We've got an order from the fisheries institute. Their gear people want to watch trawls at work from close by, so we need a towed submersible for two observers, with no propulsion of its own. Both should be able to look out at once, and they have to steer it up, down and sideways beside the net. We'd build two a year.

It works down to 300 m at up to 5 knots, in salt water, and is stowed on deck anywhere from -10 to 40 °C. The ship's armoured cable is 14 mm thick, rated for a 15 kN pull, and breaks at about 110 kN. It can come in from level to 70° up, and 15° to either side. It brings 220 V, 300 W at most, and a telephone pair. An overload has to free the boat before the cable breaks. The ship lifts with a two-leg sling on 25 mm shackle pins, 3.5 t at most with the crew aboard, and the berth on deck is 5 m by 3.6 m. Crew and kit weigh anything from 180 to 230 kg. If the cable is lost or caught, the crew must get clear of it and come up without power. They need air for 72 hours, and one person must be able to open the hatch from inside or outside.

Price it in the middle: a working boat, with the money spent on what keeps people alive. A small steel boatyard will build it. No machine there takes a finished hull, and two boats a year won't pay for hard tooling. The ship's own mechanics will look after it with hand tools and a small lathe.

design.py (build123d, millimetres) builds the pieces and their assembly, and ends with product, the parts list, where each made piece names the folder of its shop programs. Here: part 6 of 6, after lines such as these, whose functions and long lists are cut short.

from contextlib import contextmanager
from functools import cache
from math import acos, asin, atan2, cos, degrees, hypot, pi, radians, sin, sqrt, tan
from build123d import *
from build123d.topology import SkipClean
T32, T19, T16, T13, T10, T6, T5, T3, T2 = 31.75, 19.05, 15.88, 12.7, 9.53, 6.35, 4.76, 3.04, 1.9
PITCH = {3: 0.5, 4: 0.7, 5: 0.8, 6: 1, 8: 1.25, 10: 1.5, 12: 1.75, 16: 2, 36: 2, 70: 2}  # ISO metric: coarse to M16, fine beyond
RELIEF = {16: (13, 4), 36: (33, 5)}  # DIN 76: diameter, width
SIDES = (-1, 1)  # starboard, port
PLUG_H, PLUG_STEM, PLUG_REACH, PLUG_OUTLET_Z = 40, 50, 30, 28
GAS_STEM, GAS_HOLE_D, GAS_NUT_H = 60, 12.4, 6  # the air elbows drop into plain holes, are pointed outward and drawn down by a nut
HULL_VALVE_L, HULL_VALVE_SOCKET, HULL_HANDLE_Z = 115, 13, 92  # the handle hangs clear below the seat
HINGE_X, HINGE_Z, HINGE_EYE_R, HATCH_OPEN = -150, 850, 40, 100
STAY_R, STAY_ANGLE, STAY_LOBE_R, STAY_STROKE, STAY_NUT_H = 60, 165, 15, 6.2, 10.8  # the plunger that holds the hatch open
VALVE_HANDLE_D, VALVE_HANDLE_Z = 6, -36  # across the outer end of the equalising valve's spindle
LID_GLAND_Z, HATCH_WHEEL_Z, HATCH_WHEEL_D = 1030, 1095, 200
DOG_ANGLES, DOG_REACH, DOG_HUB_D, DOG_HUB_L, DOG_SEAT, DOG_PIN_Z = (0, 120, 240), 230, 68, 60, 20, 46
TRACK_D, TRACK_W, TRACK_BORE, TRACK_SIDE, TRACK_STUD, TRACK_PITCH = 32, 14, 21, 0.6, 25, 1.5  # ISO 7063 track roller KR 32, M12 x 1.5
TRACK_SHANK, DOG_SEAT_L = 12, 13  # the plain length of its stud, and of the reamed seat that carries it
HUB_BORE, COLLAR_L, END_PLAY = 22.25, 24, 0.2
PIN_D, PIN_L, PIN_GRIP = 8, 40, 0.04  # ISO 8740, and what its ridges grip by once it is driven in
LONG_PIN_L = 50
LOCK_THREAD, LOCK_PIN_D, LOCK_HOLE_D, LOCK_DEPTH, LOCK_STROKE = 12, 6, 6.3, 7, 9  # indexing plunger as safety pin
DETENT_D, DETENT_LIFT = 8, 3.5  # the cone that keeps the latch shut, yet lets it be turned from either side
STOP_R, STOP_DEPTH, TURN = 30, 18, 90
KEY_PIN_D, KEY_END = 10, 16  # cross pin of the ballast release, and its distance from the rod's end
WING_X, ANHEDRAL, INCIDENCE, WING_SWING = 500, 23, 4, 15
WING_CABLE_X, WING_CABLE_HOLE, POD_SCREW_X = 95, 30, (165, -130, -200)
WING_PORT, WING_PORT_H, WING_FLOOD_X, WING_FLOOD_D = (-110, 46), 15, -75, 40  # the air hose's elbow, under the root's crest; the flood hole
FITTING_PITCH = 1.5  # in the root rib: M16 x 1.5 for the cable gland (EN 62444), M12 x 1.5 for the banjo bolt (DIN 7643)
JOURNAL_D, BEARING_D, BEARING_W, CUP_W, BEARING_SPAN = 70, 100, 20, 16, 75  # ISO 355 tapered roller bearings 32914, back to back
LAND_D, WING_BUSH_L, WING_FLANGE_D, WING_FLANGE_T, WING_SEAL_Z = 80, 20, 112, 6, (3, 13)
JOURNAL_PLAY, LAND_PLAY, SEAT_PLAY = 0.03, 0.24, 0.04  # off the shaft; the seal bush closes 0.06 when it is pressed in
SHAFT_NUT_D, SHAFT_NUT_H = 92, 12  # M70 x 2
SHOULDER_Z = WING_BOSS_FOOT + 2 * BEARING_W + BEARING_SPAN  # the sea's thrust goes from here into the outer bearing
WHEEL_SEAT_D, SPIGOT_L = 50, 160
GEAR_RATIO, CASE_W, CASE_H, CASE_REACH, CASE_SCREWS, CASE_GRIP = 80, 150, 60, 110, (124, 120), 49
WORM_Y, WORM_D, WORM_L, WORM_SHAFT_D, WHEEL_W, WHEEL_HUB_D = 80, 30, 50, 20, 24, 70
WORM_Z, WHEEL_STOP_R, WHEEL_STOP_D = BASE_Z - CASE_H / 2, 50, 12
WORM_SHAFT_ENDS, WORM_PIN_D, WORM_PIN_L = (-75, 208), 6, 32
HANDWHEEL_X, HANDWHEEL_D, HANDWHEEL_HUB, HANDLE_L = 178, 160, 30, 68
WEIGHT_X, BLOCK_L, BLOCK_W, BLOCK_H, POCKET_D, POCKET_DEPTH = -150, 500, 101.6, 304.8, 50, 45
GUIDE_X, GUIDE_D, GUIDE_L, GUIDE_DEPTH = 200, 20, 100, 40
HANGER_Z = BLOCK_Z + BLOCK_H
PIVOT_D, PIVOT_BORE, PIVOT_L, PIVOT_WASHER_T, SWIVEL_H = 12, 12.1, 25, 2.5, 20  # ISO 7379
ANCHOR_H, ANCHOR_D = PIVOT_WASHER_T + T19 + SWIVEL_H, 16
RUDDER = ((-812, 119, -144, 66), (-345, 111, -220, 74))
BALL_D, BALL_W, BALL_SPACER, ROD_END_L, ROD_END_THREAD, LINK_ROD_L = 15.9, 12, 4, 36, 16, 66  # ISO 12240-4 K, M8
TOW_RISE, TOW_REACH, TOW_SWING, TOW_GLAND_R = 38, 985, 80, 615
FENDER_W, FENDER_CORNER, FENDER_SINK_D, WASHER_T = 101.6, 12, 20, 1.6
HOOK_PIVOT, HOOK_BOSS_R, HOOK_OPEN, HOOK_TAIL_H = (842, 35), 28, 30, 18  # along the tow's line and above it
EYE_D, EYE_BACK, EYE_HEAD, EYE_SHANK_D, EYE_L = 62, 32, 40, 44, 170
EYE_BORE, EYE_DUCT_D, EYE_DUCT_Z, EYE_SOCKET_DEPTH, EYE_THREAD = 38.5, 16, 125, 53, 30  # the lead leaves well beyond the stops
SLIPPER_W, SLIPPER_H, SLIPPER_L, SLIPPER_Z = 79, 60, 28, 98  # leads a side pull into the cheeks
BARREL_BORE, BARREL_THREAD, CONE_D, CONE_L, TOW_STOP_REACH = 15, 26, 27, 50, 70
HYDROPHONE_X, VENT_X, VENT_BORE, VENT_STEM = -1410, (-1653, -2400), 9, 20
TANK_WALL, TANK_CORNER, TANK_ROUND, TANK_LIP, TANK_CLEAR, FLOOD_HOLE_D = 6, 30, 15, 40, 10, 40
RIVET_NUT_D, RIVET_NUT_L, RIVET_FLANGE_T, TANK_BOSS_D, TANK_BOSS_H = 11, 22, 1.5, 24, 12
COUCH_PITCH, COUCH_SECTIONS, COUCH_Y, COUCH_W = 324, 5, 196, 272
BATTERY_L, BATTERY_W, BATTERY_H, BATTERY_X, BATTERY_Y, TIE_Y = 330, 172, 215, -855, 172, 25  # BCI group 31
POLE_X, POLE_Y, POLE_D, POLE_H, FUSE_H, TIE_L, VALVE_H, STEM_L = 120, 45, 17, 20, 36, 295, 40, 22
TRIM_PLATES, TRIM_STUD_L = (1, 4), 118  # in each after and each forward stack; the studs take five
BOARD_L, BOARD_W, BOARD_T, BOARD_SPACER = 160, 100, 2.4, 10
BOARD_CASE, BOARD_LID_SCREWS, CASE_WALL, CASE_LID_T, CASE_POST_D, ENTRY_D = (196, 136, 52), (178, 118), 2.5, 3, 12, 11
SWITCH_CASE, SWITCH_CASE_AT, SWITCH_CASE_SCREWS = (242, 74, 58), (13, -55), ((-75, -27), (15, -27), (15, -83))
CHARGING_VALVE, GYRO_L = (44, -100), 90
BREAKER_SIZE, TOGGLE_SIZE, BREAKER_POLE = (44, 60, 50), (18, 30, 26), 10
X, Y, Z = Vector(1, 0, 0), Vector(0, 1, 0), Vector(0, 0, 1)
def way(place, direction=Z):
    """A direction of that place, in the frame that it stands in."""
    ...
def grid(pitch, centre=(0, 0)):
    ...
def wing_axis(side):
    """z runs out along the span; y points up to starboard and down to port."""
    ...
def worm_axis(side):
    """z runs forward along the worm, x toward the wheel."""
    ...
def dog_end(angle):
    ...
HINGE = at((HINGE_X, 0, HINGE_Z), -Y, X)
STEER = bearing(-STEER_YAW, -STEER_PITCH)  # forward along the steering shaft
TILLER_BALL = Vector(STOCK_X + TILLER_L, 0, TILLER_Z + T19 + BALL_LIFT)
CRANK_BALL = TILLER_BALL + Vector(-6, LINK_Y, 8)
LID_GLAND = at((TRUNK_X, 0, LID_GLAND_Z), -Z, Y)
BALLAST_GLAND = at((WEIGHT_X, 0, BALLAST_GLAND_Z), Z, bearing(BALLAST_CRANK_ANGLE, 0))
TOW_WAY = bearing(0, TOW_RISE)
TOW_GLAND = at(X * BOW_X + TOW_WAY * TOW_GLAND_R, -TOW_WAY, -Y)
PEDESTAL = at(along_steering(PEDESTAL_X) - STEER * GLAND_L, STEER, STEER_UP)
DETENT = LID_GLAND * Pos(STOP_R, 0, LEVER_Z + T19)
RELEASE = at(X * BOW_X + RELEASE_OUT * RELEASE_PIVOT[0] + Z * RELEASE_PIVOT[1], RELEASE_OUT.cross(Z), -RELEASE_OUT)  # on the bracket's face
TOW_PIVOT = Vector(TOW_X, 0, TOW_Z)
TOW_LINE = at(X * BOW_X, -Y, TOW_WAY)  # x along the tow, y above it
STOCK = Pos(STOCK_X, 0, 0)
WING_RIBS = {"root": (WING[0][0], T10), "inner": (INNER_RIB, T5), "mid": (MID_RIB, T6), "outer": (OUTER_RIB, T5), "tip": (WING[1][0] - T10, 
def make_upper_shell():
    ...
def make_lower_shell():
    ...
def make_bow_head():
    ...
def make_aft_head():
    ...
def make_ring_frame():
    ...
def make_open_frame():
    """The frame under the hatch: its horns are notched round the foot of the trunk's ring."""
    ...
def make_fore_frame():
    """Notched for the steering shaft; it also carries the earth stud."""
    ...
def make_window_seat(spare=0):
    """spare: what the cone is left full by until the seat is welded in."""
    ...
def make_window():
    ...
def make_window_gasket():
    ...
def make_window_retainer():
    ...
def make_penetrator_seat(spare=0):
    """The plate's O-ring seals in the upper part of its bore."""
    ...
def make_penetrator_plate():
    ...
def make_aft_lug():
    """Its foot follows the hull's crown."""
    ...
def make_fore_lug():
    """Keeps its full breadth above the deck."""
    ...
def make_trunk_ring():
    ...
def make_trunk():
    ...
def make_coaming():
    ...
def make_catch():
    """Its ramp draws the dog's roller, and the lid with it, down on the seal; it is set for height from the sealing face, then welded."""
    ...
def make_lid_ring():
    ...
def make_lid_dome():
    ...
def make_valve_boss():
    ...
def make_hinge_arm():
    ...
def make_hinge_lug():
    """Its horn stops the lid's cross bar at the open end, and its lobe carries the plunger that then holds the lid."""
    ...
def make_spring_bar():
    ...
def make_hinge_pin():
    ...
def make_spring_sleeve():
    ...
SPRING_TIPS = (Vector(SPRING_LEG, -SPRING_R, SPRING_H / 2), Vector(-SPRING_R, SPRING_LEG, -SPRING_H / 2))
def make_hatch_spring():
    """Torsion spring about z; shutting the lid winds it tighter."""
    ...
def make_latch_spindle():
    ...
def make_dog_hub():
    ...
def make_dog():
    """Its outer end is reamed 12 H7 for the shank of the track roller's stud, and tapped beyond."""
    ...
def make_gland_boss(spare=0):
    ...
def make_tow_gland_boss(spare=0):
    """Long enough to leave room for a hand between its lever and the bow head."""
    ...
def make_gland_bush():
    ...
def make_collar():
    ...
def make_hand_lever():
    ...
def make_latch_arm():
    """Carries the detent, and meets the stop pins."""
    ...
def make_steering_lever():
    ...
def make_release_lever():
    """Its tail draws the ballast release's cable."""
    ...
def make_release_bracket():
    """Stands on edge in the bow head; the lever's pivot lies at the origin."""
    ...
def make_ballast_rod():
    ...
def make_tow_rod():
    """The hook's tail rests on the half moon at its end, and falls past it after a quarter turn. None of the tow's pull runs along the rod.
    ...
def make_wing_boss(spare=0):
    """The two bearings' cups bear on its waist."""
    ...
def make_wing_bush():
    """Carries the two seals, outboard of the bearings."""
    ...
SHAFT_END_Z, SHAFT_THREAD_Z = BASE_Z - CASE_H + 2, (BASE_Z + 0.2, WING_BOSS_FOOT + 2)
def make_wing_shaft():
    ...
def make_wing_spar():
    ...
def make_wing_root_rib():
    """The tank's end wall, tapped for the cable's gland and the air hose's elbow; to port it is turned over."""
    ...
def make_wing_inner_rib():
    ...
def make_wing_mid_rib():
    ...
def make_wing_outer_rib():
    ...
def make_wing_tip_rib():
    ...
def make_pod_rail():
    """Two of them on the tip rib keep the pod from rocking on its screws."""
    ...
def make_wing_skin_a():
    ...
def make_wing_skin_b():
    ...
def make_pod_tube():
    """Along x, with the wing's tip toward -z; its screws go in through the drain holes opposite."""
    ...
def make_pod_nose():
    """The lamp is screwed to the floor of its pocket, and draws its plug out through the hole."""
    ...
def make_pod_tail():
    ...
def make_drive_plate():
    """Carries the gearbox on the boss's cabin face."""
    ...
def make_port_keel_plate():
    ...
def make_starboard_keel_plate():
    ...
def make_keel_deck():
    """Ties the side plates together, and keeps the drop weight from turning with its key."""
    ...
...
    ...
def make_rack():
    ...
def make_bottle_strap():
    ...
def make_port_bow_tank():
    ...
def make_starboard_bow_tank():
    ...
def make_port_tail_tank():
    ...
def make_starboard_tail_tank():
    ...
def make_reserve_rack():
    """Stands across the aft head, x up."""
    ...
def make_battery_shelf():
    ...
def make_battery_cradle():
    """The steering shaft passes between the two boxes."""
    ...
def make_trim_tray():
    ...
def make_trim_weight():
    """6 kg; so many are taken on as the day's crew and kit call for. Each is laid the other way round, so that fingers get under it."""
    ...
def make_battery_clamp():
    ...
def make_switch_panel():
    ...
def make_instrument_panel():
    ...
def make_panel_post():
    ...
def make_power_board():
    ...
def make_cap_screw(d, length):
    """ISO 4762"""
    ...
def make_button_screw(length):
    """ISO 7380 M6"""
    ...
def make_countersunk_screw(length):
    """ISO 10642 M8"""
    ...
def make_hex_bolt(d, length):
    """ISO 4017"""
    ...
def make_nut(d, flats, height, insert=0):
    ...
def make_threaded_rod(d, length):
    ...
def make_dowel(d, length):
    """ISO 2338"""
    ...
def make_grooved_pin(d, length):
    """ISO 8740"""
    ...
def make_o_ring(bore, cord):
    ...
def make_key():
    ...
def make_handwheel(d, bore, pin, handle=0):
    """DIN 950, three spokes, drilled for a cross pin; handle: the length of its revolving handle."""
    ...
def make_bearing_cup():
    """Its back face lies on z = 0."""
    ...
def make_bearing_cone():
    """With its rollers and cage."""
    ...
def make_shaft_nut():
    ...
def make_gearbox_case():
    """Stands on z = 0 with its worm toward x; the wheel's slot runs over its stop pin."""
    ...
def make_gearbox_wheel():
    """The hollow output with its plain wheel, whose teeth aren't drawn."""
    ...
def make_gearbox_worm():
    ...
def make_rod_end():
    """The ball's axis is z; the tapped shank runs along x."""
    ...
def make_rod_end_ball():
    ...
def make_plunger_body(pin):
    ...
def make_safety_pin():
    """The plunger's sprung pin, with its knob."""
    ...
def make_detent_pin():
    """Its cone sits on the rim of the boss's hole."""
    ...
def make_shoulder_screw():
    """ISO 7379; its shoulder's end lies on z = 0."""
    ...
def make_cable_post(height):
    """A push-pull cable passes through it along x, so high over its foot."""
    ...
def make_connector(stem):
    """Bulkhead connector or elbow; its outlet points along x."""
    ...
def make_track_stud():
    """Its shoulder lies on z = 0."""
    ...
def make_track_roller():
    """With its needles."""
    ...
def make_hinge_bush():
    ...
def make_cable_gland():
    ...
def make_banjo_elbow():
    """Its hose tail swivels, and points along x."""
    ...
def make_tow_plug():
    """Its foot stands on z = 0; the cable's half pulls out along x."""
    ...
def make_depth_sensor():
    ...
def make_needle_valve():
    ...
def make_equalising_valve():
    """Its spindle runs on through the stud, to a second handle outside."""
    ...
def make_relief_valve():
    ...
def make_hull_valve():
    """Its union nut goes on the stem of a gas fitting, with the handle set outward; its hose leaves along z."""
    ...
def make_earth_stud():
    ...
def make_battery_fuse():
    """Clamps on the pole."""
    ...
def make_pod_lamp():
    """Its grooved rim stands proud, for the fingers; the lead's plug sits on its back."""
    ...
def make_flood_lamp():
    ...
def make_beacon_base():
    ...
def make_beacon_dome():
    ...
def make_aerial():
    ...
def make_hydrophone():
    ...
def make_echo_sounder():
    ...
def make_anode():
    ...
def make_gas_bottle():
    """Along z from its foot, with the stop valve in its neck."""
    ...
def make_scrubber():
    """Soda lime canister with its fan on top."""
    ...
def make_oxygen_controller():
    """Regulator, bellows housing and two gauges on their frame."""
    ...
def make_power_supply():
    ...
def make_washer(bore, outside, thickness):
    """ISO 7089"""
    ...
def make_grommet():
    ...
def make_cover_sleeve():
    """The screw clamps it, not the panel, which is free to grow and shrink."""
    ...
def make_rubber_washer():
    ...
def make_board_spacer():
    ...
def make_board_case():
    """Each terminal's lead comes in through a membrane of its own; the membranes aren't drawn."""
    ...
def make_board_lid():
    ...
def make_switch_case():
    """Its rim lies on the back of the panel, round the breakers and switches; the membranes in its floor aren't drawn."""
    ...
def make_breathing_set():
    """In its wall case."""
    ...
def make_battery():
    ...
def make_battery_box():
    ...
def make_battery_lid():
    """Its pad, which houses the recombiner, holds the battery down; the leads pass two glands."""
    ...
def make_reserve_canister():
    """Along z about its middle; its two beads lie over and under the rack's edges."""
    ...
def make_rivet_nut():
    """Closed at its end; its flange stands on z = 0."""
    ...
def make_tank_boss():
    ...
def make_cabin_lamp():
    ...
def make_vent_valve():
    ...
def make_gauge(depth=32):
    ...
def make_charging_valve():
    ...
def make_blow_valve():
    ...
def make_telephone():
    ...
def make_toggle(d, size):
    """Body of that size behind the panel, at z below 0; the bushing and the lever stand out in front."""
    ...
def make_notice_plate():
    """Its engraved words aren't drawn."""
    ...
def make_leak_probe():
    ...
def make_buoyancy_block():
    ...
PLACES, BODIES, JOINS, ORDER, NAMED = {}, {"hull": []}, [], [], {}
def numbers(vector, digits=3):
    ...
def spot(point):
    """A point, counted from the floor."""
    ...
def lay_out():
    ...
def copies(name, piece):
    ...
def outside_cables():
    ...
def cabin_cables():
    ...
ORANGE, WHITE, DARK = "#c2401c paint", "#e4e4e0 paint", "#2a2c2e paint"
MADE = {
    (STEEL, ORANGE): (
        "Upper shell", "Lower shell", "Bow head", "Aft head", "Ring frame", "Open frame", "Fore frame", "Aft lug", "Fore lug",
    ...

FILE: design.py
STANDARD = {
    "Window screw": "ISO4762 M8x25", "Penetrator screw": "ISO4762 M8x35", "Flange screw": "ISO4762 M8x20", "Long screw": "ISO4762 M8x30",
    "Cabin screw": "ISO4762 M6x12", "Strap screw": "ISO4762 M5x8", "Unit screw": "ISO4762 M4x10", "Board screw": "ISO4762 M4x20", "Pod screw": "ISO4762 M8x16",
    "Sounder screw": "ISO4762 M6x20", "Plug screw": "ISO4762 M8x25", "Nut M6": "ISO4032 M6", "Nut M12": "ISO4032 M12",
    "Drive plate screw": "ISO10642 M8x25", "Gearbox screw": "ISO4762 M10x60", "Pivot washer": "ISO7089 M12", "Lamp screw": "ISO4762 M8x16", "Bow tank screw": "ISO4762 M8x25", "Tail tank screw": "ISO4762 M8x16",
    "Hanger screw": "ISO4762 M12x35", "Shoe screw": "ISO4762 M16x90", "Pod lamp screw": "ISO4762 M6x60", "Cover screw": "ISO7380 M6x16", "Block bolt": "ISO4017 M10x120", "Stabiliser bolt": "ISO4017 M8x60",
    "Washer": "ISO7089 M8", "Lock nut M8": "ISO7040 M8", "Lock nut M10": "ISO7040 M10", "Thin nut M8": "ISO4035 M8", "Thin nut M12": "ISO4035 M12", "Thin nut M16": "ISO4035 M16",
    "Tie rod": f"ROD M8x{TIE_L}", "Trim stud": f"ROD M8x{TRIM_STUD_L}", "Link rod": f"ROD M8x{LINK_ROD_L}", "Guide pin": f"ISO2338 {GUIDE_D}x{GUIDE_L}",
    "Gland seal": "ORING 22x3", "Wing seal": "ORING 80x4", "Penetrator seal": "ORING 182x4",
    "Hatch seal": "ORING 592x8",  # silicone, 40 Shore A: the dogs squeeze it 10% or more all round, and from 2 m down the sea seats the lid at the 20% drawn; the others are nitrile, 70 Shore A
}  # fmt: skip


def thread(male, d, start, end, pitch=None):
    return {"male": male, "d": d, "pitch": pitch or PITCH[d], "from": numbers(start), "to": numbers(end)}


def stud(d, length, pitch=None):
    return [thread(True, d, (0, 0, 0), (0, 0, -length), pitch)]


def unit(name, material, finish, grams, threads=()):
    return {"bought": name, "material": material, "finish": finish, "grams": grams, **({"threads": threads} if threads else {})}


def grooved_pin(d, length, grams):
    return unit(f"grooved pin ISO 8740 {d} x {length}, hardened stainless 17-4 PH", "stainless steel", "stainless steel", grams)


BEARING = "tapered roller bearing 32914, 70 x 100 x 20"
GEARBOX = f"self-locking worm gearbox {GEAR_RATIO}:1, 800 N m, grease-filled, with travel stops and 10 kohm position potentiometer"
PLUNGER, DETENT_PLUNGER = "spring indexing plunger M12 with rest position, 6 mm pin", "spring detent plunger M12, 8 mm cone, 150 N"
TRACK_ROLLER = "stud track roller KR 32, ISO 7063, sealed, stainless"
BOARD_ENCLOSURE = "sealed enclosure 196 x 136 x 55, PC V0, with clear lid and membrane cable entries"
BATTERY_BOX = "gas-tight battery box for group 31, with gasket, glands and catalytic hydrogen recombiner"
UNITS = {
    "Wheel key": unit("parallel key DIN 6885 A 14 x 9 x 45", "steel", "steel", 42),
    "Cross pin": grooved_pin(PIN_D, PIN_L, 16),
    "Stop pin": grooved_pin(PIN_D, PIN_L, 16),
    "Release key": grooved_pin(KEY_PIN_D, PIN_L, 24),
    "Stock pin": grooved_pin(KEY_PIN_D, LONG_PIN_L, 30),
    "Worm pin": grooved_pin(WORM_PIN_D, WORM_PIN_L, 7),
    "Slipper pin": grooved_pin(PIN_D, SLIPPER_H, 24),
    "Valve handle": grooved_pin(VALVE_HANDLE_D, LONG_PIN_L, 11),
    "Track stud": unit(TRACK_ROLLER, "stainless steel", "stainless steel", 55, [thread(True, 12, (0, 0, -TRACK_SHANK), (0, 0, -TRACK_STUD), TRACK_PITCH)]),
    "Track roller": unit(TRACK_ROLLER, "stainless steel", "stainless steel", 48),
    "Hinge bush": unit("wrapped bronze bush with PTFE lining, 7/8 x 1 x 1/2 in, for sea water", "bronze", "bronze", 12),
    "Hatch handwheel": unit("handwheel DIN 950, 200 mm, stainless", "stainless steel", DARK, 1600),
    "Wing handwheel": unit("handwheel DIN 950, 160 mm, aluminium, with revolving handle", "aluminium", "black paint", 620),
    "Bearing cup": unit(BEARING, "steel", "steel", 150),
    "Bearing cone": unit(BEARING, "steel", "steel", 330),
    "Shaft nut": unit("self-locking bearing nut M70 x 2, DIN 981 size KM 14", "steel", "steel", 230, [thread(False, 70, (0, 0, 0), (0, 0, SHAFT_NUT_H))]),
    "Gearbox case": unit(GEARBOX, "aluminium", "grey paint", 2900),
    "Gearbox wheel": unit(GEARBOX, "bronze", "bronze", 2600),
    "Gearbox worm": unit(GEARBOX, "steel", "steel", 850),
    "Pivot screw": unit("shoulder screw ISO 7379, 12 x 25, M10, stainless", "stainless steel", "stainless steel", 45, stud(10, 12)),
    "Cable swivel": unit("swivel end for a push-pull cable, M8 stud", "stainless steel", "stainless steel", 35, stud(8, 9)),
    "Cable anchor": unit("sheath anchor for a push-pull cable, M8 stud", "stainless steel", "stainless steel", 65, stud(8, 9)),
    "Rod end": unit("rod end ISO 12240-4 K, M8 female, stainless", "stainless steel", "stainless steel", 36, [thread(False, 8, (ROD_END_L, 0, 0), (ROD_END_L - ROD_END_THREAD, 0, 0))]),
    "Rod end ball": unit("rod end ISO 12240-4 K, M8 female, stainless", "stainless steel", "stainless steel", 10),
    "Plunger body": unit(PLUNGER, "stainless steel", "stainless steel", 22, stud(LOCK_THREAD, 18)),
    "Safety pin": unit(PLUNGER, "stainless steel", "red paint", 18),
    "Detent body": unit(DETENT_PLUNGER, "stainless steel", "stainless steel", 18, stud(LOCK_THREAD, 18)),
    "Detent pin": unit(DETENT_PLUNGER, "stainless steel", "stainless steel", 14),

    "Connector": unit("six-pin bulkhead connector M12 with face seal and elbow plug, 250 V 10 A, 600 m", "brass", "black rubber", 160, stud(12, PLUG_STEM)),
    "Gas fitting": unit("bulkhead elbow M12 with face seal, held by a nut, 315 bar", "stainless steel", "stainless steel", 180, stud(12, GAS_STEM)),
    "Tow plug": unit("six-pin pull-apart underwater connector, 250 V 10 A, parts at 150 N", "stainless steel", "black rubber", 260, [thread(False, 8, (0, 0, 0), (0, 0, 14))]),
    "Depth sensor": unit("pressure transmitter 40 bar, M12 with face seal", "stainless steel", "stainless steel", 120, stud(12, 16)),
    "Equalising valve": unit("needle valve M12 with face seal and through spindle, worked from either side, 100 bar", "stainless steel", "stainless steel", 160, stud(12, 16)),
    "Relief valve": unit("non-return relief valve M12 with face seal, opens outward at 50 mbar, holds 100 bar the other way", "stainless steel", "stainless steel", 220, stud(12, 16)),
    "Gauge valve": unit("needle valve M12 with face seal, 100 bar", "stainless steel", "stainless steel", 140, stud(12, 16)),
    "Hull valve": unit("ball valve with long neck and M12 union nut, face seal, 315 bar", "stainless steel", "stainless steel", 260, [thread(False, 12, (0, 0, 0), (0, 0, HULL_VALVE_SOCKET + 1))]),
    "Banjo elbow": unit("banjo hose elbow M12 x 1.5 with sealing washers", "stainless steel", "stainless steel", 45, stud(12, 9, FITTING_PITCH)),
    "Cable gland": unit("cable gland M16 x 1.5 for 7 mm cable, IP68", "stainless steel", "stainless steel", 30, stud(16, 9, FITTING_PITCH)),
    "Earth stud": unit("earth stud M6 with toothed washer and ring terminals", "brass", "brass", 20, stud(6, 10)),
    "Pod lamp": unit("underwater LED lamp 24 V 20 W, 500 m, front-fixed, with keyed wet-mate plug", "aluminium", "dark grey paint", 550),
    "Flood lamp": unit("underwater LED flood lamp 24 V 40 W, 500 m, on a 20 mm spigot", "aluminium", "#16181a paint", 3200),
    "Beacon base": unit("flashing beacon 24 V 6 W, 500 m", "aluminium", "#24281c paint", 2400, stud(16, 20)),
    "Beacon dome": unit("flashing beacon 24 V 6 W, 500 m", "acrylic", "#c8b45a plastic", 900),
    "Aerial": unit("VHF whip aerial, pressure proof", "plastic", "#20242c plastic", 300, stud(16, 20)),
    "Hydrophone": unit("underwater telephone transducer 8 and 27 kHz", "plastic", "#6a3c1c plastic", 900, stud(16, 24)),
    "Echo sounder": unit("echo sounder transducer 200 kHz, 500 m", "plastic", "#3a1c1c plastic", 1400),
    "Anode": unit("zinc disc anode 110 mm", "zinc", "zinc", 1600),
    "Oxygen bottle": unit("oxygen bottle 4 l, 140 x 400, 200 bar, with stop valve", "steel", "blue paint", 9300),
    "Air bottle": unit("air bottle 4 l, 140 x 400, 200 bar, with stop valve and flow limiter 200 l/min", "steel", "black paint", 9400),
    "Oxygen controller": unit("oxygen regulator with steady-flow and bellows valves", "brass", "brass", 2600),
    "Scrubber": unit("soda lime scrubber with fan 24 V 10 W", "plastic", "grey plastic", 5200),
    "Power supply": unit("isolating power supply and charger 220 V to 24 V 240 W", "aluminium", "aluminium", 1300),
    "Grommet": unit("push-in cable grommet for a 30 mm hole", "rubber", "black rubber", 9),
    "Cover sleeve": unit("flanged spacer sleeve 6.4 x 8 x 5, 22 mm flange, stainless", "stainless steel", "stainless steel", 3),
    "Rubber washer": unit("rubber washer 17 x 34 x 3, EPDM", "rubber", "black rubber", 3),
    "Board spacer": unit(f"spacer sleeve 8 x 4.3 x {BOARD_SPACER}", "plastic", "white plastic", 1),
    "Board case": unit(BOARD_ENCLOSURE, "plastic", "light grey plastic", 210, [thread(False, 4, (*p, BOARD_CASE[2]), (*p, BOARD_CASE[2] - 12)) for p in grid(BOARD_LID_SCREWS)]),
    "Board lid": unit(BOARD_ENCLOSURE, "plastic", "clear", 95),
    "Switch case": unit("sealed back box 242 x 74 x 58, PC V0, with gasket and membrane cable entries", "plastic", "light grey plastic", 180, [thread(False, 4, *(Vector(*p, SWITCH_CASE[2] - z) - Vector(SWITCH_CASE_AT) for z in (0, 12))) for p in SWITCH_CASE_SCREWS]),
    "Breathing set": unit("closed-circuit emergency breathing set with mask, 60 min, in a wall case", "plastic", "orange plastic", 2200),
    "Battery fuse": unit("battery terminal clamp with fuse 30 A and cover", "plastic", "red plastic", 90),
    "Battery": unit("sealed lead battery 12 V 100 Ah, group 31", "plastic", "dark grey plastic", 31000),
    "Battery box": unit(BATTERY_BOX, "plastic", "black plastic", 1100),
    "Battery lid": unit(BATTERY_BOX, "plastic", "black plastic", 700),
    "Reserve canister": unit("sealed potassium superoxide canister 140 x 400, gives oxygen and takes up CO2 for 32 man-hours without power", "steel", "green paint", 6500),
    "Rivet nut": unit("closed-end rivet nut M8 with seal, for plastics, stainless", "stainless steel", "stainless steel", 9, [thread(False, 8, (0, 0, RIVET_FLANGE_T), (0, 0, -16))]),
    "Tank boss": unit("spin-weld tank fitting M16", "HDPE", "white plastic", 11, [thread(False, 16, (0, 0, TANK_BOSS_H), (0, 0, -TANK_WALL))]),
    "Vent valve": unit("submersible solenoid vent valve 24 V 10 W, normally shut, with gasket and a metered non-return blow port", "plastic", "black plastic", 220, stud(16, 18)),
    "Depth gauge": unit("depth, height and wing angle indicator 24 V 2 W", "plastic", "black plastic", 250, stud(16, STEM_L)),
    "Compass": unit("directional gyro 24 V 8 W, with setting knob, switch and trim bubble", "aluminium", "black paint", 900, stud(16, STEM_L)),
    "Air gauge": unit("pressure gauge 80 mm, 315 bar", "brass", "black paint", 300, stud(16, STEM_L)),
    "Sea gauge": unit("mechanical depth gauge 80 mm, 400 m", "brass", "black paint", 300, stud(16, STEM_L)),
    "Gas monitor": unit("oxygen, CO2, hydrogen and cabin pressure monitor with alarm and its own battery, 24 V 2 W", "plastic", "yellow plastic", 300, stud(16, STEM_L)),
    "Cabin lamp": unit("LED cabin lamp with push switch 24 V 2 W", "plastic", "white plastic", 60, stud(16, STEM_L)),
    "Blow valve": unit("panel blow valve with reducer, 200 bar to 40 bar", "brass", "brass", 650, stud(16, STEM_L)),
    "Charging valve": unit("non-return filling connection DIN 477 G5/8 with cap, 200 bar", "brass", "brass", 150, stud(16, STEM_L)),
    "Telephone": unit("line, acoustic and radio telephone 24 V 10 W", "aluminium", "grey paint", 900, stud(16, STEM_L)),
    "Main breaker": unit("two-pole circuit breaker 250 V 6 A with 30 mA earth leakage trip, emergency stop switch", "plastic", "red plastic", 130, [thread(True, 16, (0, 0, 0), (0, 0, 13))]),
    "Battery breaker": unit("circuit breaker 32 V DC 15 A, battery switch", "plastic", "red plastic", 110, [thread(True, 16, (0, 0, 0), (0, 0, 13))]),
    "Switch": unit("toggle switch 24 V 10 A", "plastic", "black plastic", 25, [thread(True, 12, (0, 0, 0), (0, 0, 13))]),
    "Leak probe": unit("leak sensor probe", "plastic", "black plastic", 15, stud(6, 10)),
    "Notice plate": unit("engraved plate 150 x 34 x 1.5, stainless: STAY IN UNTIL LIFTED ABOARD / TO LEAVE AFLOAT, BLOW TANKS FIRST / THEN OPEN, ONE AT A TIME", "stainless steel", "stainless steel", 60),
    "Buoyancy block": unit("syntactic foam buoyancy block 300 x 400 x 96, 500 m", "syntactic foam", "yellow plastic", 4400),
}
PIECES = {name: {"folder": name.lower().replace(" ", "_"), "material": material, "finish": finish} for (material, finish), names in MADE.items() for name in names}
PIECES |= {name: {"bought": size, "finish": "black rubber" if "ORING" in size else "stainless steel"} for name, size in STANDARD.items()} | UNITS
PIECES["Stabiliser tip"]["folder"] = PIECES["Stabiliser rib"]["folder"]
PIECES["Ballast crank"]["folder"] = PIECES["Steering crank"]["folder"]
PIECES["Cable barrel"]["threads"] = [thread(True, 36, (0, 0, -RELIEF[36][1]), (0, 0, -BARREL_THREAD))]
PIECES["Wing shaft"]["threads"] = [thread(True, 70, *(Z * z for z in SHAFT_THREAD_Z))]
PIECES["Air vent"]["threads"] = [thread(True, 16, (0, 0, -RELIEF[16][1]), (0, 0, -VENT_STEM))]
PIECES["Battery cradle"]["threads"] = [thread(False, 8, (0, side * TIE_Y, T13), (0, side * TIE_Y, 0)) for side in SIDES]
PIECES["Dog"]["threads"] = [thread(False, 12, (0, 0, DOG_REACH - DOG_SEAT_L), (0, 0, DOG_REACH - TRACK_STUD - 2 * TRACK_PITCH), TRACK_PITCH)]
PIECES["Wing root rib"]["threads"] = [thread(False, d, (*p, WING_RIBS["root"][1]), (*p, 0), FITTING_PITCH) for d, p in ((12, WING_PORT), (16, (WING_CABLE_X, 0)))]
PIECES["Tow eye"]["threads"] = [thread(False, 36, (0, 0, EYE_L), (0, 0, EYE_L - EYE_THREAD))]


def joint(name, kind, on, place, axis, limits, moves=None, **words):
    return {"name": name, "type": kind, "on": on, "moves": moves or name, "at": spot(place.position), "axis": numbers(axis, 6), **({"range": limits} if limits else {}), **words}


def mechanisms():
    """Joints, stops and gearing."""
    joints, stops, couples = [], [], []

    def lever_stops(name, gland, limits):
        stops.extend({"joint": name, "at": angle, "between": [NAMED[gland + " lever"], pin]} for angle, pin in zip(limits, NAMED[gland + " stops"]))

    def plunger(name, owner, limits=(0, LOCK_STROKE), **words):
        """Its slide; gives the pin."""
        place, pin = NAMED[name + " plunger place"], NAMED[name + " safety pin"]
        joints.append(joint(f"{name} safety pin", "slide", owner, place, way(place), limits, holds_by=[pin, NAMED[name + " plunger"]], **words))
        return pin

    for side, name in zip(SIDES, ("starboard", "port")):
        gears = NAMED[f"{name} gears"]
        joints.append(joint(f"{name} handwheel", "hinge", "hull", worm_axis(side), X, (-WING_SWING * GEAR_RATIO, WING_SWING * GEAR_RATIO)))
        joints.append(joint(f"{name} wing", "hinge", "hull", wing_axis(side) * Pos(0, 0, SHOULDER_Z), way(wing_axis(side)) * -side, (-WING_SWING, WING_SWING), holds_by=gears))
        couples.append({"follows": f"{name} wing", "drive": f"{name} handwheel", "ratio": 1 / GEAR_RATIO, "between": gears, "unit": True})
        stops.extend({"joint": f"{name} wing", "at": turn * WING_SWING, "between": NAMED[f"{name} stop"]} for turn in SIDES)
    joints.append(joint("steering", "hinge", "hull", PEDESTAL, STEER, (-TURN / 2, TURN / 2), after={"steering safety pin": LOCK_STROKE}, holds_by=[plunger("steering", "steering"), "Pedestal-1"]))
    lever_stops("steering", "pedestal", (-TURN / 2, TURN / 2))
    joints.append(joint("drag link", "ball", "steering", Pos(CRANK_BALL), STEER, {"tilt": (-14, 14), "lean": (-14, 14), "turn": (-60, 60)}))
    joints.append(joint("rudder", "hinge", "hull", STOCK * Pos(0, 0, RUDDER[1][0]), Z, (-32, 32)))

    joints.append(joint("hatch", "hinge", "hull", HINGE, -Y, (0, HATCH_OPEN), "lid", after={"latch": TURN}, holds_by="hand"))
    stops += [{"joint": "hatch", "at": 0, "between": ["Lid ring-1", "Coaming-1"]}, {"joint": "hatch", "at": HATCH_OPEN, "between": ["Spring bar-2", "Hinge lug-1"]}]
    plunger("hatch", "hull", (-STAY_STROKE, 0), after={"latch": TURN, "hatch": HATCH_OPEN})  # springs into the arm once the lid stands open
    joints.append(joint("latch", "hinge", "lid", LID_GLAND, -Z, (0, TURN), holds_by=["Detent pin-1", NAMED["lid"]]))
    joints.append(joint("latch detent", "slide", "latch", DETENT, -Z, (0, DETENT_LIFT)))
    joints.extend(joint(f"dog roller {k}", "hinge", "latch", dog_end(angle), way(dog_end(angle)), None) for k, angle in enumerate(DOG_ANGLES, 1))
    lever_stops("latch", "lid", (0, TURN))

    joints.append(joint("ballast lever", "hinge", "hull", RELEASE, way(RELEASE), (0, TURN), after={"ballast safety pin": LOCK_STROKE}, holds_by=[plunger("ballast", "ballast lever"), "Release bracket-1"]))
    lever_stops("ballast lever", "ballast", (0, TURN))
    joints.append(joint("ballast release", "hinge", "hull", BALLAST_GLAND, -Z, (0, TURN)))
    couples.append({"follows": "ballast release", "drive": "ballast lever", "ratio": 1, "cable": True})
    joints.append(joint("drop weight", "slide", "hull", Pos(WEIGHT_X, 0, HANGER_Z), -Z, (0, 420), after={"ballast safety pin": LOCK_STROKE, "ballast lever": TURN}, comes_out=True, holds_by="load"))

    tripped = {"tow safety pin": LOCK_STROKE, "tow release": TURN}
    joints.append(joint("tow release", "hinge", "hull", TOW_GLAND, way(TOW_GLAND), (0, TURN), after={"tow safety pin": LOCK_STROKE}, holds_by=[plunger("tow", "tow release"), NAMED["tow"]]))
    lever_stops("tow release", "tow", (0, TURN))
    joints.append(joint("tow hook", "hinge", "hull", TOW_LINE * Pos(*HOOK_PIVOT), -Y, (0, HOOK_OPEN), after=tripped, holds_by="load"))
    stops += [{"joint": "tow hook", "at": angle, "between": ["Tow hook-1", other]} for angle, other in ((0, "Tow roller-1"), (HOOK_OPEN, "Tow stop-3"))]
    joints.append(joint("tow shoe", "slide", "hull", Pos(TOW_PIVOT), TOW_WAY, (0, 400), after=tripped | {"tow hook": HOOK_OPEN}, comes_out=True, holds_by="load"))
    joints.append(joint("tow pivot", "hinge", "tow shoe", Pos(TOW_PIVOT), -Y, (0, TOW_SWING), "tow eye", holds_by="load"))
    stops += [{"joint": "tow pivot", "at": angle, "between": ["Tow eye-1", f"Tow stop-{k}"]} for k, angle in enumerate((0, TOW_SWING), 1)]
    followers = [{"joint": "latch detent", "between": ["Detent pin-1", NAMED["lid"]], "toward": -1}]
    return {"joints": joints, "stops": stops, "couples": couples, "followers": followers}


if __name__ == "__main__":
    lay_out()
    assembly = Compound(children=[
        *copies("Upper shell", make_upper_shell()),  # Upper shell
        *copies("Lower shell", make_lower_shell()),  # Lower shell
        *copies("Bow head", make_bow_head()),  # Bow head
        *copies("Aft head", make_aft_head()),  # Aft head
        *copies("Ring frame", make_ring_frame()),  # Ring frame
        *copies("Open frame", make_open_frame()),  # Open frame
        *copies("Fore frame", make_fore_frame()),  # Fore frame
        *copies("Window seat", make_window_seat()),  # Window seat
        *copies("Window", make_window()),  # Window
        *copies("Window gasket", make_window_gasket()),  # Window gasket
        *copies("Window retainer", make_window_retainer()),  # Window retainer
        *copies("Penetrator seat", make_penetrator_seat()),  # Penetrator seat
        *copies("Penetrator plate", make_penetrator_plate()),  # Penetrator plate
        *copies("Aft lug", make_aft_lug()),  # Aft lug
        *copies("Fore lug", make_fore_lug()),  # Fore lug
        *copies("Trunk", make_trunk()),  # Trunk
        *copies("Trunk ring", make_trunk_ring()),  # Trunk ring
        *copies("Coaming", make_coaming()),  # Coaming
        *copies("Catch", make_catch()),  # Catch
        *copies("Lid ring", make_lid_ring()),  # Lid ring
        *copies("Lid dome", make_lid_dome()),  # Lid dome
        *copies("Valve boss", make_valve_boss()),  # Valve boss
        *copies("Hinge arm", make_hinge_arm()),  # Hinge arm
        *copies("Hinge lug", make_hinge_lug()),  # Hinge lug
        *copies("Spring bar", make_spring_bar()),  # Spring bar
        *copies("Hinge pin", make_hinge_pin()),  # Hinge pin
        *copies("Spring sleeve", make_spring_sleeve()),  # Spring sleeve
        *copies("Hatch spring", make_hatch_spring()),  # Hatch spring
        *copies("Latch spindle", make_latch_spindle()),  # Latch spindle
        *copies("Dog hub", make_dog_hub()),  # Dog hub
        *copies("Dog", make_dog()),  # Dog
        *copies("Track stud", make_track_stud()),  # Track stud
        *copies("Track roller", make_track_roller()),  # Track roller
        *copies("Hinge bush", make_hinge_bush()),  # Hinge bush
        *copies("Gland boss", make_gland_boss()),  # Gland boss
        *copies("Tow gland boss", make_tow_gland_boss()),  # Tow gland boss
        *copies("Gland bush", make_gland_bush()),  # Gland bush
        *copies("Collar", make_collar()),  # Collar
        *copies("Hand lever", make_hand_lever()),  # Hand lever
        *copies("Latch arm", make_latch_arm()),  # Latch arm
        *copies("Steering lever", make_steering_lever()),  # Steering lever
        *copies("Release lever", make_release_lever()),  # Release lever
        *copies("Release bracket", make_release_bracket()),  # Release bracket
        *copies("Ballast crank", make_steering_crank()),  # Ballast crank
        *copies("Ballast rod", make_ballast_rod()),  # Ballast rod
        *copies("Tow rod", make_tow_rod()),  # Tow rod
        *copies("Wing boss", make_wing_boss()),  # Wing boss
        *copies("Wing bush", make_wing_bush()),  # Wing bush
        *copies("Wing shaft", make_wing_shaft()),  # Wing shaft
        *copies("Wing spar", make_wing_spar()),  # Wing spar
        *copies("Wing root rib", make_wing_root_rib()),  # Wing root rib
        *copies("Wing inner rib", make_wing_inner_rib()),  # Wing inner rib
        *copies("Wing mid rib", make_wing_mid_rib()),  # Wing mid rib
        *copies("Wing outer rib", make_wing_outer_rib()),  # Wing outer rib
        *copies("Wing tip rib", make_wing_tip_rib()),  # Wing tip rib
        *copies("Pod rail", make_pod_rail()),  # Pod rail
        *copies("Wing skin A", make_wing_skin_a()),  # Wing skin A
        *copies("Wing skin B", make_wing_skin_b()),  # Wing skin B
        *copies("Pod tube", make_pod_tube()),  # Pod tube
        *copies("Pod nose", make_pod_nose()),  # Pod nose
        *copies("Pod tail", make_pod_tail()),  # Pod tail
        *copies("Drive plate", make_drive_plate()),  # Drive plate
        *copies("Port keel plate", make_port_keel_plate()),  # Port keel plate
        *copies("Starboard keel plate", make_starboard_keel_plate()),  # Starboard keel plate
        *copies("Keel deck", make_keel_deck()),  # Keel deck
        *copies("Aft ballast", make_aft_ballast()),  # Aft ballast
        *copies("Fore ballast", make_fore_ballast()),  # Fore ballast
        *copies("Keel shoe", make_keel_shoe()),  # Keel shoe
        *copies("Drop weight", make_drop_weight()),  # Drop weight
        *copies("Weight hanger", make_weight_hanger()),  # Weight hanger
        *copies("Skid", make_skid()),  # Skid
        *copies("Heel", make_heel()),  # Heel
        *copies("Tail girder", make_tail_girder()),  # Tail girder
        *copies("Sole plate", make_sole_plate()),  # Sole plate
        *copies("Sounder shelf", make_sounder_shelf()),  # Sounder shelf
        *copies("Fore tail frame", make_fore_tail_frame()),  # Fore tail frame
        *copies("Mid tail frame", make_mid_tail_frame()),  # Mid tail frame
        *copies("Transom", make_transom()),  # Transom
        *copies("Skeg spar", make_skeg_spar()),  # Skeg spar
        *copies("Skeg foot rib", make_skeg_foot_rib()),  # Skeg foot rib
        *copies("Skeg head rib", make_skeg_head_rib()),  # Skeg head rib
        *copies("Port skeg skin", make_port_skeg_skin()),  # Port skeg skin
        *copies("Starboard skeg skin", make_starboard_skeg_skin()),  # Starboard skeg skin
        *copies("Stabiliser socket", make_stabiliser_socket()),  # Stabiliser socket
        *copies("Stabiliser spar", make_stabiliser_spar()),  # Stabiliser spar
        *copies("Stabiliser tip", make_stabiliser_rib()),  # Stabiliser tip
        *copies("Stabiliser rib", make_stabiliser_rib()),  # Stabiliser rib
        *copies("Stabiliser skin", make_stabiliser_skin()),  # Stabiliser skin
        *copies("Stock bridge", make_stock_bridge()),  # Stock bridge
        *copies("Stock boss", make_stock_boss()),  # Stock boss
        *copies("Stock bush", make_stock_bush()),  # Stock bush
        *copies("Rudder stock", make_rudder_stock()),  # Rudder stock
        *copies("Rudder tube", make_rudder_tube()),  # Rudder tube
        *copies("Rudder foot rib", make_rudder_foot_rib()),  # Rudder foot rib
        *copies("Rudder head rib", make_rudder_head_rib()),  # Rudder head rib
        *copies("Port rudder skin", make_port_rudder_skin()),  # Port rudder skin
        *copies("Starboard rudder skin", make_starboard_rudder_skin()),  # Starboard rudder skin
        *copies("Tiller", make_tiller()),  # Tiller
        *copies("Steering crank", make_steering_crank()),  # Steering crank
        *copies("Ball spacer", make_ball_spacer()),  # Ball spacer
        *copies("Steering shaft", make_steering_shaft()),  # Steering shaft
        *copies("Pedestal", make_pedestal()),  # Pedestal
        *copies("Tunnel", make_tunnel()),  # Tunnel
        *copies("Tow cheek", make_tow_cheek()),  # Tow cheek
        *copies("Tow stop", make_tow_stop()),  # Tow stop
        *copies("Tow hook", make_tow_hook()),  # Tow hook
        *copies("Hook hub", make_hook_hub()),  # Hook hub
        *copies("Tow roller", make_tow_roller()),  # Tow roller
        *copies("Weak link", make_weak_link()),  # Weak link
        *copies("Tow pin", make_tow_pin()),  # Tow pin
        *copies("Eye pin", make_eye_pin()),  # Eye pin
        *copies("Tow eye", make_tow_eye()),  # Tow eye
        *copies("Slipper", make_slipper()),  # Slipper
        *copies("Cable barrel", make_cable_barrel()),  # Cable barrel
        *copies("Fender plate", make_fender_plate()),  # Fender plate
        *copies("Fender", make_fender()),  # Fender
        *copies("Post web", make_post_web()),  # Post web
        *copies("Post seat", make_post_seat()),  # Post seat
        *copies("Post foot", make_post_foot()),  # Post foot
        *copies("Post shell", make_post_shell()),  # Post shell
        *copies("Post cap", make_post_cap()),  # Post cap
        *copies("Tail cover", make_tail_cover()),  # Tail cover
        *copies("Port back cover", make_port_back_cover()),  # Port back cover
        *copies("Starboard back cover", make_starboard_back_cover()),  # Starboard back cover
        *copies("Port spine cover", make_port_spine_cover()),  # Port spine cover
        *copies("Starboard spine cover", make_starboard_spine_cover()),  # Starboard spine cover
        *copies("Deck", make_deck()),  # Deck
        *copies("Port bow cover", make_port_bow_cover()),  # Port bow cover
        *copies("Port belly cover", make_port_belly_cover()),  # Port belly cover
        *copies("Starboard bow cover", make_starboard_bow_cover()),  # Starboard bow cover
        *copies("Starboard belly cover", make_starboard_belly_cover()),  # Starboard belly cover
        *copies("Bow frame", make_bow_frame()),  # Bow frame
        *copies("Snout frame", make_snout_frame()),  # Snout frame
        *copies("Flank frame", make_flank_frame()),  # Flank frame
        *copies("Cheek strut", make_cheek_strut()),  # Cheek strut
        *copies("Chin strut", make_chin_strut()),  # Chin strut
        *copies("Stem gusset", make_stem_gusset()),  # Stem gusset
        *copies("Brow frame", make_brow_frame()),  # Brow frame
        *copies("Temple frame", make_temple_frame()),  # Temple frame
        *copies("Nose frame", make_nose_frame()),  # Nose frame
        *copies("Cover boss", make_cover_boss()),  # Cover boss
        *copies("Back cleat", make_back_cleat()),  # Back cleat
        *copies("Bow cleat", make_bow_cleat()),  # Bow cleat
        *copies("Crown strut", make_crown_strut()),  # Crown strut
        *copies("Lamp post", make_lamp_post()),  # Lamp post
        *copies("Air vent", make_air_vent()),  # Air vent
        *copies("Couch rail", make_couch_rail()),  # Couch rail
        *copies("Couch board", make_couch_board()),  # Couch board
        *copies("Cushion", make_cushion()),  # Cushion
        *copies("Rack", make_rack()),  # Rack
        *copies("Bottle strap", make_bottle_strap()),  # Bottle strap
        *copies("Port bow tank", make_port_bow_tank()),  # Port bow tank
        *copies("Starboard bow tank", make_starboard_bow_tank()),  # Starboard bow tank
        *copies("Port tail tank", make_port_tail_tank()),  # Port tail tank
        *copies("Starboard tail tank", make_starboard_tail_tank()),  # Starboard tail tank
        *copies("Reserve rack", make_reserve_rack()),  # Reserve rack
        *copies("Battery shelf", make_battery_shelf()),  # Battery shelf
        *copies("Battery cradle", make_battery_cradle()),  # Battery cradle
        *copies("Trim tray", make_trim_tray()),  # Trim tray
        *copies("Trim weight", make_trim_weight()),  # Trim weight
        *copies("Battery clamp", make_battery_clamp()),  # Battery clamp
        *copies("Switch panel", make_switch_panel()),  # Switch panel
        *copies("Instrument panel", make_instrument_panel()),  # Instrument panel
        *copies("Panel post", make_panel_post()),  # Panel post
        *copies("Power board", make_power_board()),  # Power board
        *copies("Window screw", make_cap_screw(8, 25)),  # Window screw
        *copies("Penetrator screw", make_cap_screw(8, 35)),  # Penetrator screw
        *copies("Flange screw", make_cap_screw(8, 20)),  # Flange screw
        *copies("Drive plate screw", make_countersunk_screw(25)),  # Drive plate screw
        *copies("Gearbox screw", make_cap_screw(10, 60)),  # Gearbox screw
        *copies("Pivot screw", make_shoulder_screw()),  # Pivot screw
        *copies("Long screw", make_cap_screw(8, 30)),  # Long screw
        *copies("Cabin screw", make_cap_screw(6, 12)),  # Cabin screw
        *copies("Strap screw", make_cap_screw(5, 8)),  # Strap screw
        *copies("Sounder screw", make_cap_screw(6, 20)),  # Sounder screw
        *copies("Plug screw", make_cap_screw(8, 25)),  # Plug screw
        *copies("Unit screw", make_cap_screw(4, 10)),  # Unit screw
        *copies("Board screw", make_cap_screw(4, 20)),  # Board screw
        *copies("Pod screw", make_cap_screw(8, 16)),  # Pod screw
        *copies("Lamp screw", make_cap_screw(8, 16)),  # Lamp screw
        *copies("Bow tank screw", make_cap_screw(8, 25)),  # Bow tank screw
        *copies("Tail tank screw", make_cap_screw(8, 16)),  # Tail tank screw
        *copies("Hanger screw", make_cap_screw(12, 35)),  # Hanger screw
        *copies("Shoe screw", make_cap_screw(16, 90)),  # Shoe screw
        *copies("Pod lamp screw", make_cap_screw(6, 60)),  # Pod lamp screw
        *copies("Cover screw", make_button_screw(16)),  # Cover screw
        *copies("Block bolt", make_hex_bolt(10, 120)),  # Block bolt
        *copies("Stabiliser bolt", make_hex_bolt(8, 60)),  # Stabiliser bolt
        *copies("Lock nut M8", make_nut(8, 13, 6.8, 2.4)),  # Lock nut M8
        *copies("Lock nut M10", make_nut(10, 16, 8.4, 3)),  # Lock nut M10
        *copies("Nut M6", make_nut(6, 10, 5.2)),  # Nut M6
        *copies("Nut M12", make_nut(12, 18, STAY_NUT_H)),  # Nut M12
        *copies("Thin nut M8", make_nut(8, 13, 4)),  # Thin nut M8
        *copies("Thin nut M12", make_nut(12, 18, GAS_NUT_H)),  # Thin nut M12
        *copies("Thin nut M16", make_nut(16, 24, 8)),  # Thin nut M16
        *copies("Tie rod", make_threaded_rod(8, TIE_L)),  # Tie rod
        *copies("Trim stud", make_threaded_rod(8, TRIM_STUD_L)),  # Trim stud
        *copies("Link rod", make_threaded_rod(8, LINK_ROD_L)),  # Link rod
        *copies("Cross pin", make_grooved_pin(PIN_D, PIN_L)),  # Cross pin
        *copies("Stop pin", make_grooved_pin(PIN_D, PIN_L)),  # Stop pin
        *copies("Release key", make_grooved_pin(KEY_PIN_D, PIN_L)),  # Release key
        *copies("Stock pin", make_grooved_pin(KEY_PIN_D, LONG_PIN_L)),  # Stock pin
        *copies("Worm pin", make_grooved_pin(WORM_PIN_D, WORM_PIN_L)),  # Worm pin
        *copies("Slipper pin", make_grooved_pin(PIN_D, SLIPPER_H)),  # Slipper pin
        *copies("Valve handle", make_grooved_pin(VALVE_HANDLE_D, LONG_PIN_L)),  # Valve handle
        *copies("Guide pin", make_dowel(GUIDE_D, GUIDE_L)),  # Guide pin
        *copies("Gland seal", make_o_ring(22, 3)),  # Gland seal
        *copies("Wing seal", make_o_ring(LAND_D, 4)),  # Wing seal
        *copies("Penetrator seal", make_o_ring(182, 4)),  # Penetrator seal
        *copies("Hatch seal", make_o_ring(592, 8)),  # Hatch seal
        *copies("Wheel key", make_key()),  # Wheel key
        *copies("Bearing cup", make_bearing_cup()),  # Bearing cup
        *copies("Bearing cone", make_bearing_cone()),  # Bearing cone
        *copies("Shaft nut", make_shaft_nut()),  # Shaft nut
        *copies("Gearbox case", make_gearbox_case()),  # Gearbox case
        *copies("Gearbox wheel", make_gearbox_wheel()),  # Gearbox wheel
        *copies("Gearbox worm", make_gearbox_worm()),  # Gearbox worm
        *copies("Hatch handwheel", make_handwheel(HATCH_WHEEL_D, HUB_BORE, PIN_D)),  # Hatch handwheel
        *copies("Wing handwheel", make_handwheel(HANDWHEEL_D, WORM_SHAFT_D, WORM_PIN_D, HANDLE_L)),  # Wing handwheel
        *copies("Rod end", make_rod_end()),  # Rod end
        *copies("Rod end ball", make_rod_end_ball()),  # Rod end ball
        *copies("Plunger body", make_plunger_body(LOCK_PIN_D)),  # Plunger body
        *copies("Safety pin", make_safety_pin()),  # Safety pin
        *copies("Detent body", make_plunger_body(DETENT_D)),  # Detent body
        *copies("Detent pin", make_detent_pin()),  # Detent pin
        *copies("Cable swivel", make_cable_post(SWIVEL_H)),  # Cable swivel
        *copies("Cable anchor", make_cable_post(ANCHOR_H)),  # Cable anchor
        *copies("Connector", make_connector(PLUG_STEM)),  # Connector
        *copies("Pod lamp", make_pod_lamp()),  # Pod lamp
        *copies("Flood lamp", make_flood_lamp()),  # Flood lamp
        *copies("Beacon base", make_beacon_base()),  # Beacon base
        *copies("Beacon dome", make_beacon_dome()),  # Beacon dome
        *copies("Aerial", make_aerial()),  # Aerial
        *copies("Hydrophone", make_hydrophone()),  # Hydrophone

        *copies("Echo sounder", make_echo_sounder()),  # Echo sounder
        *copies("Anode", make_anode()),  # Anode
        *copies("Oxygen controller", make_oxygen_controller()),  # Oxygen controller
        *copies("Scrubber", make_scrubber()),  # Scrubber
        *copies("Power supply", make_power_supply()),  # Power supply
        *copies("Board spacer", make_board_spacer()),  # Board spacer
        *copies("Board case", make_board_case()),  # Board case
        *copies("Board lid", make_board_lid()),  # Board lid
        *copies("Switch case", make_switch_case()),  # Switch case
        *copies("Breathing set", make_breathing_set()),  # Breathing set
        *copies("Washer", make_washer(8.4, 16, WASHER_T)),  # Washer
        *copies("Pivot washer", make_washer(13, 24, PIVOT_WASHER_T)),  # Pivot washer
        *copies("Grommet", make_grommet()),  # Grommet
        *copies("Cover sleeve", make_cover_sleeve()),  # Cover sleeve
        *copies("Rubber washer", make_rubber_washer()),  # Rubber washer
        *copies("Tow plug", make_tow_plug()),  # Tow plug
        *copies("Depth sensor", make_depth_sensor()),  # Depth sensor
        *copies("Equalising valve", make_equalising_valve()),  # Equalising valve
        *copies("Gauge valve", make_needle_valve()),  # Gauge valve
        *copies("Hull valve", make_hull_valve()),  # Hull valve
        *copies("Relief valve", make_relief_valve()),  # Relief valve
        *copies("Charging valve", make_charging_valve()),  # Charging valve
        *copies("Banjo elbow", make_banjo_elbow()),  # Banjo elbow
        *copies("Cable gland", make_cable_gland()),  # Cable gland
        *copies("Earth stud", make_earth_stud()),  # Earth stud
        *copies("Battery fuse", make_battery_fuse()),  # Battery fuse
        *copies("Battery", make_battery()),  # Battery
        *copies("Battery box", make_battery_box()),  # Battery box
        *copies("Battery lid", make_battery_lid()),  # Battery lid
        *copies("Reserve canister", make_reserve_canister()),  # Reserve canister
        *copies("Rivet nut", make_rivet_nut()),  # Rivet nut
        *copies("Tank boss", make_tank_boss()),  # Tank boss
        *copies("Vent valve", make_vent_valve()),  # Vent valve
        *copies("Blow valve", make_blow_valve()),  # Blow valve
        *copies("Telephone", make_telephone()),  # Telephone
        *copies("Leak probe", make_leak_probe()),  # Leak probe
        *copies("Notice plate", make_notice_plate()),  # Notice plate
        *copies("Buoyancy block", make_buoyancy_block()),  # Buoyancy block
        *copies("Oxygen bottle", make_gas_bottle()),  # Oxygen bottle
        *copies("Air bottle", make_gas_bottle()),  # Air bottle
        *copies("Depth gauge", make_gauge()),  # Depth gauge
        *copies("Compass", make_gauge(GYRO_L)),  # Compass
        *copies("Air gauge", make_gauge()),  # Air gauge
        *copies("Sea gauge", make_gauge()),  # Sea gauge
        *copies("Gas monitor", make_gauge()),  # Gas monitor
        *copies("Cabin lamp", make_cabin_lamp()),  # Cabin lamp
        *copies("Gas fitting", make_connector(GAS_STEM)),  # Gas fitting
        *copies("Main breaker", make_toggle(16, BREAKER_SIZE)),  # Main breaker
        *copies("Battery breaker", make_toggle(16, BREAKER_SIZE)),  # Battery breaker
        *copies("Switch", make_toggle(12, TOGGLE_SIZE)),  # Switch
    ])  # fmt: skip

    product = {
        "name": "Tetis-N towed crewed submersible",
        "yearly": 2,
        "balances": True,  # it swims
        "stands": False,  # it hangs from its two lugs, or floats
        "drives": [],  # towed, and worked by hand
        "pieces": PIECES,
        "bodies": BODIES,
        # Welds: MIG, with 309L wire wherever 316 meets S355. The pressure hull's seams are ground to a double V at fit-up and welded through; they are drawn square
        # Glue: elastic polyurethane, with the paint masked off under it. It seals the wings' edges and root ribs all round, and leaves a gap at the crest of their other ribs for the air.
        # The glands' and wings' bushes are pressed in wet with anaerobic sealant, which seals their backs
        # Screws and plain dowels go in with locking compound; the cover screws have a nylon patch instead
        "joins": JOINS,
        **mechanisms(),
        "loops": [{"between": ["drag link", "rudder"], "at": spot(TILLER_BALL), "axis": [0, 0, 1], "type": "ball"}],
        "springs": [{"copy": "Hatch spring-1", "from": ["hull", spot((HINGE * Pos(SPRING_TIPS[0])).position)], "to": ["lid", spot((HINGE * Pos(SPRING_TIPS[1])).position)]}],
        # Rails and what hangs on them; the ways through the penetrator plate count from the bow, to port:
        #   220 V AC, 1.2 A: tow cable, tow eye, pull-apart plug, way 1, main breaker (earth leakage trip and stop switch), isolating supply.
        #     The same cable brings the telephone pair and the earth core, which goes to the stud on the fore frame, as do the supply's case and the switch panel.
        #   24 V, 10 A: supply to the board's bus. The two batteries in series float on it through their pole fuse, the battery breaker and F1.
        #     F2, switch 1: both flood lamps, 3.3 A, ways 2 and 11.     F3, switch 2: both pod lamps, 1.7 A, ways 3 and 10.
        #     F4, switch 3: beacon, 0.25 A, way 5.                      F4, switch 4: the six vent valves, 2.5 A, way 12.
        #     Unswitched, each on a fuse of its own: F5 and F6 the scrubber fans, 0.4 A each; F7 telephone, 0.4 A; F8 cabin lamp and gas monitor, 0.2 A;
        #     F9 indicator with its depth sensor, and the gyro, 0.45 A; F10 the leak alarm and the 5 V regulator.
        #     With the cable cut and the gyro off, one fan, the telephone on standby and the instruments take 20 W: 96 h from 80% of the batteries. The reserve canisters need no power.
        #   5 V, 10 mA: the board's regulator feeds the leak probe and both gearboxes' potentiometers, whose wipers go on to the indicator.
        #   Signals, coaxial: transducer (way 6) and aerial (8) to the telephone; echo sounder (7) to the indicator.
        #   Air, 200 bar: both bottles, way 4, hull valve, gauge, filling connection and blow valve. From there 40 bar: hull valve, way 9, the blow ports of the four tanks and both wings.
        #   Sea pressure: gauge valve to the mechanical depth gauge. Each oxygen bottle feeds its own controller.
        # Every axis is worked by hand, so that none needs power.
        # A cable of several cores is drawn as one, and without the ties that hold it to the frames
        "cables": [*outside_cables(), *cabin_cables()],
        "order": ORDER,  # the hinge arms are tacked with the lid clamped on the sill, and the hull is painted and pressure tested before it is fitted out
        "show": [
            {"move": {"tow pivot": 45, "starboard handwheel": -1200, "port handwheel": -1200, "steering safety pin": LOCK_STROKE}, "seconds": 1.2},
            {"move": {"steering": 45, "starboard handwheel": 800, "port handwheel": -800}, "seconds": 1.2},
            {"move": {"steering": -45, "tow pivot": 70, "starboard handwheel": 1200, "port handwheel": 1200}, "seconds": 1.2},
            {"move": {"steering": 0, "tow pivot": 0, "starboard handwheel": 0, "port handwheel": 0, "latch": TURN}, "seconds": 1.2},
            {"move": {"steering safety pin": 0, "hatch": HATCH_OPEN}, "seconds": 1.2},
            {"move": {"hatch safety pin": -STAY_STROKE}, "seconds": 0.3},
        ],
        "tolerances": {
            "Wing shaft": {
                "general": "ISO 2768-mK",
                "features": [{"at": [(play - d) / 2, 0, z], "size": "js7", "ra": ra} for d, play, z, ra in ((WHEEL_SEAT_D, SEAT_PLAY, WORM_Z, 0.8), (JOURNAL_D, JOURNAL_PLAY, SHOULDER_Z - BEARING_W, 0.8), (LAND_D, LAND_PLAY, SHOULDER_Z + WING_BUSH_L / 2, 0.4))],
            },
            "together": [  # the cross pins' holes are reamed through hub and shaft, with the end play set by a feeler
                ["Collar", "Ballast rod"], ["Ballast crank", "Ballast rod"], ["Hand lever", "Tow rod"], ["Collar", "Latch spindle"], ["Latch arm", "Latch spindle"], ["Dog hub", "Latch spindle"],
                ["Collar", "Steering shaft"], ["Steering lever", "Steering shaft"], ["Steering crank", "Steering shaft"], ["Collar", "Hinge pin"], ["Tiller", "Rudder stock"], ["Rudder tube", "Rudder stock"],
            ],
        },
        "carries": [{"on": [f"Couch board-{k}" for k in range(1, 2 * COUCH_SECTIONS + 1)], "newtons": 2000}],
        "spec": {
            "size": [4500, 3200, None],
            "grams": 2_800_000,
            "depth_m": 300,
            "use": "vehicle, outdoor, wet, salt water",
            "celsius": [-10, 40],
            "volts": 220,
            "watts": 270,
            "loads": [{"joint": "starboard wing", "newton_metres": 250}, {"joint": "port wing", "newton_metres": 250}, {"joint": "rudder", "newton_metres": 50}, {"on": "Tow eye-1", "newtons": 15000, "way": numbers(TOW_WAY)}],
        },
    }
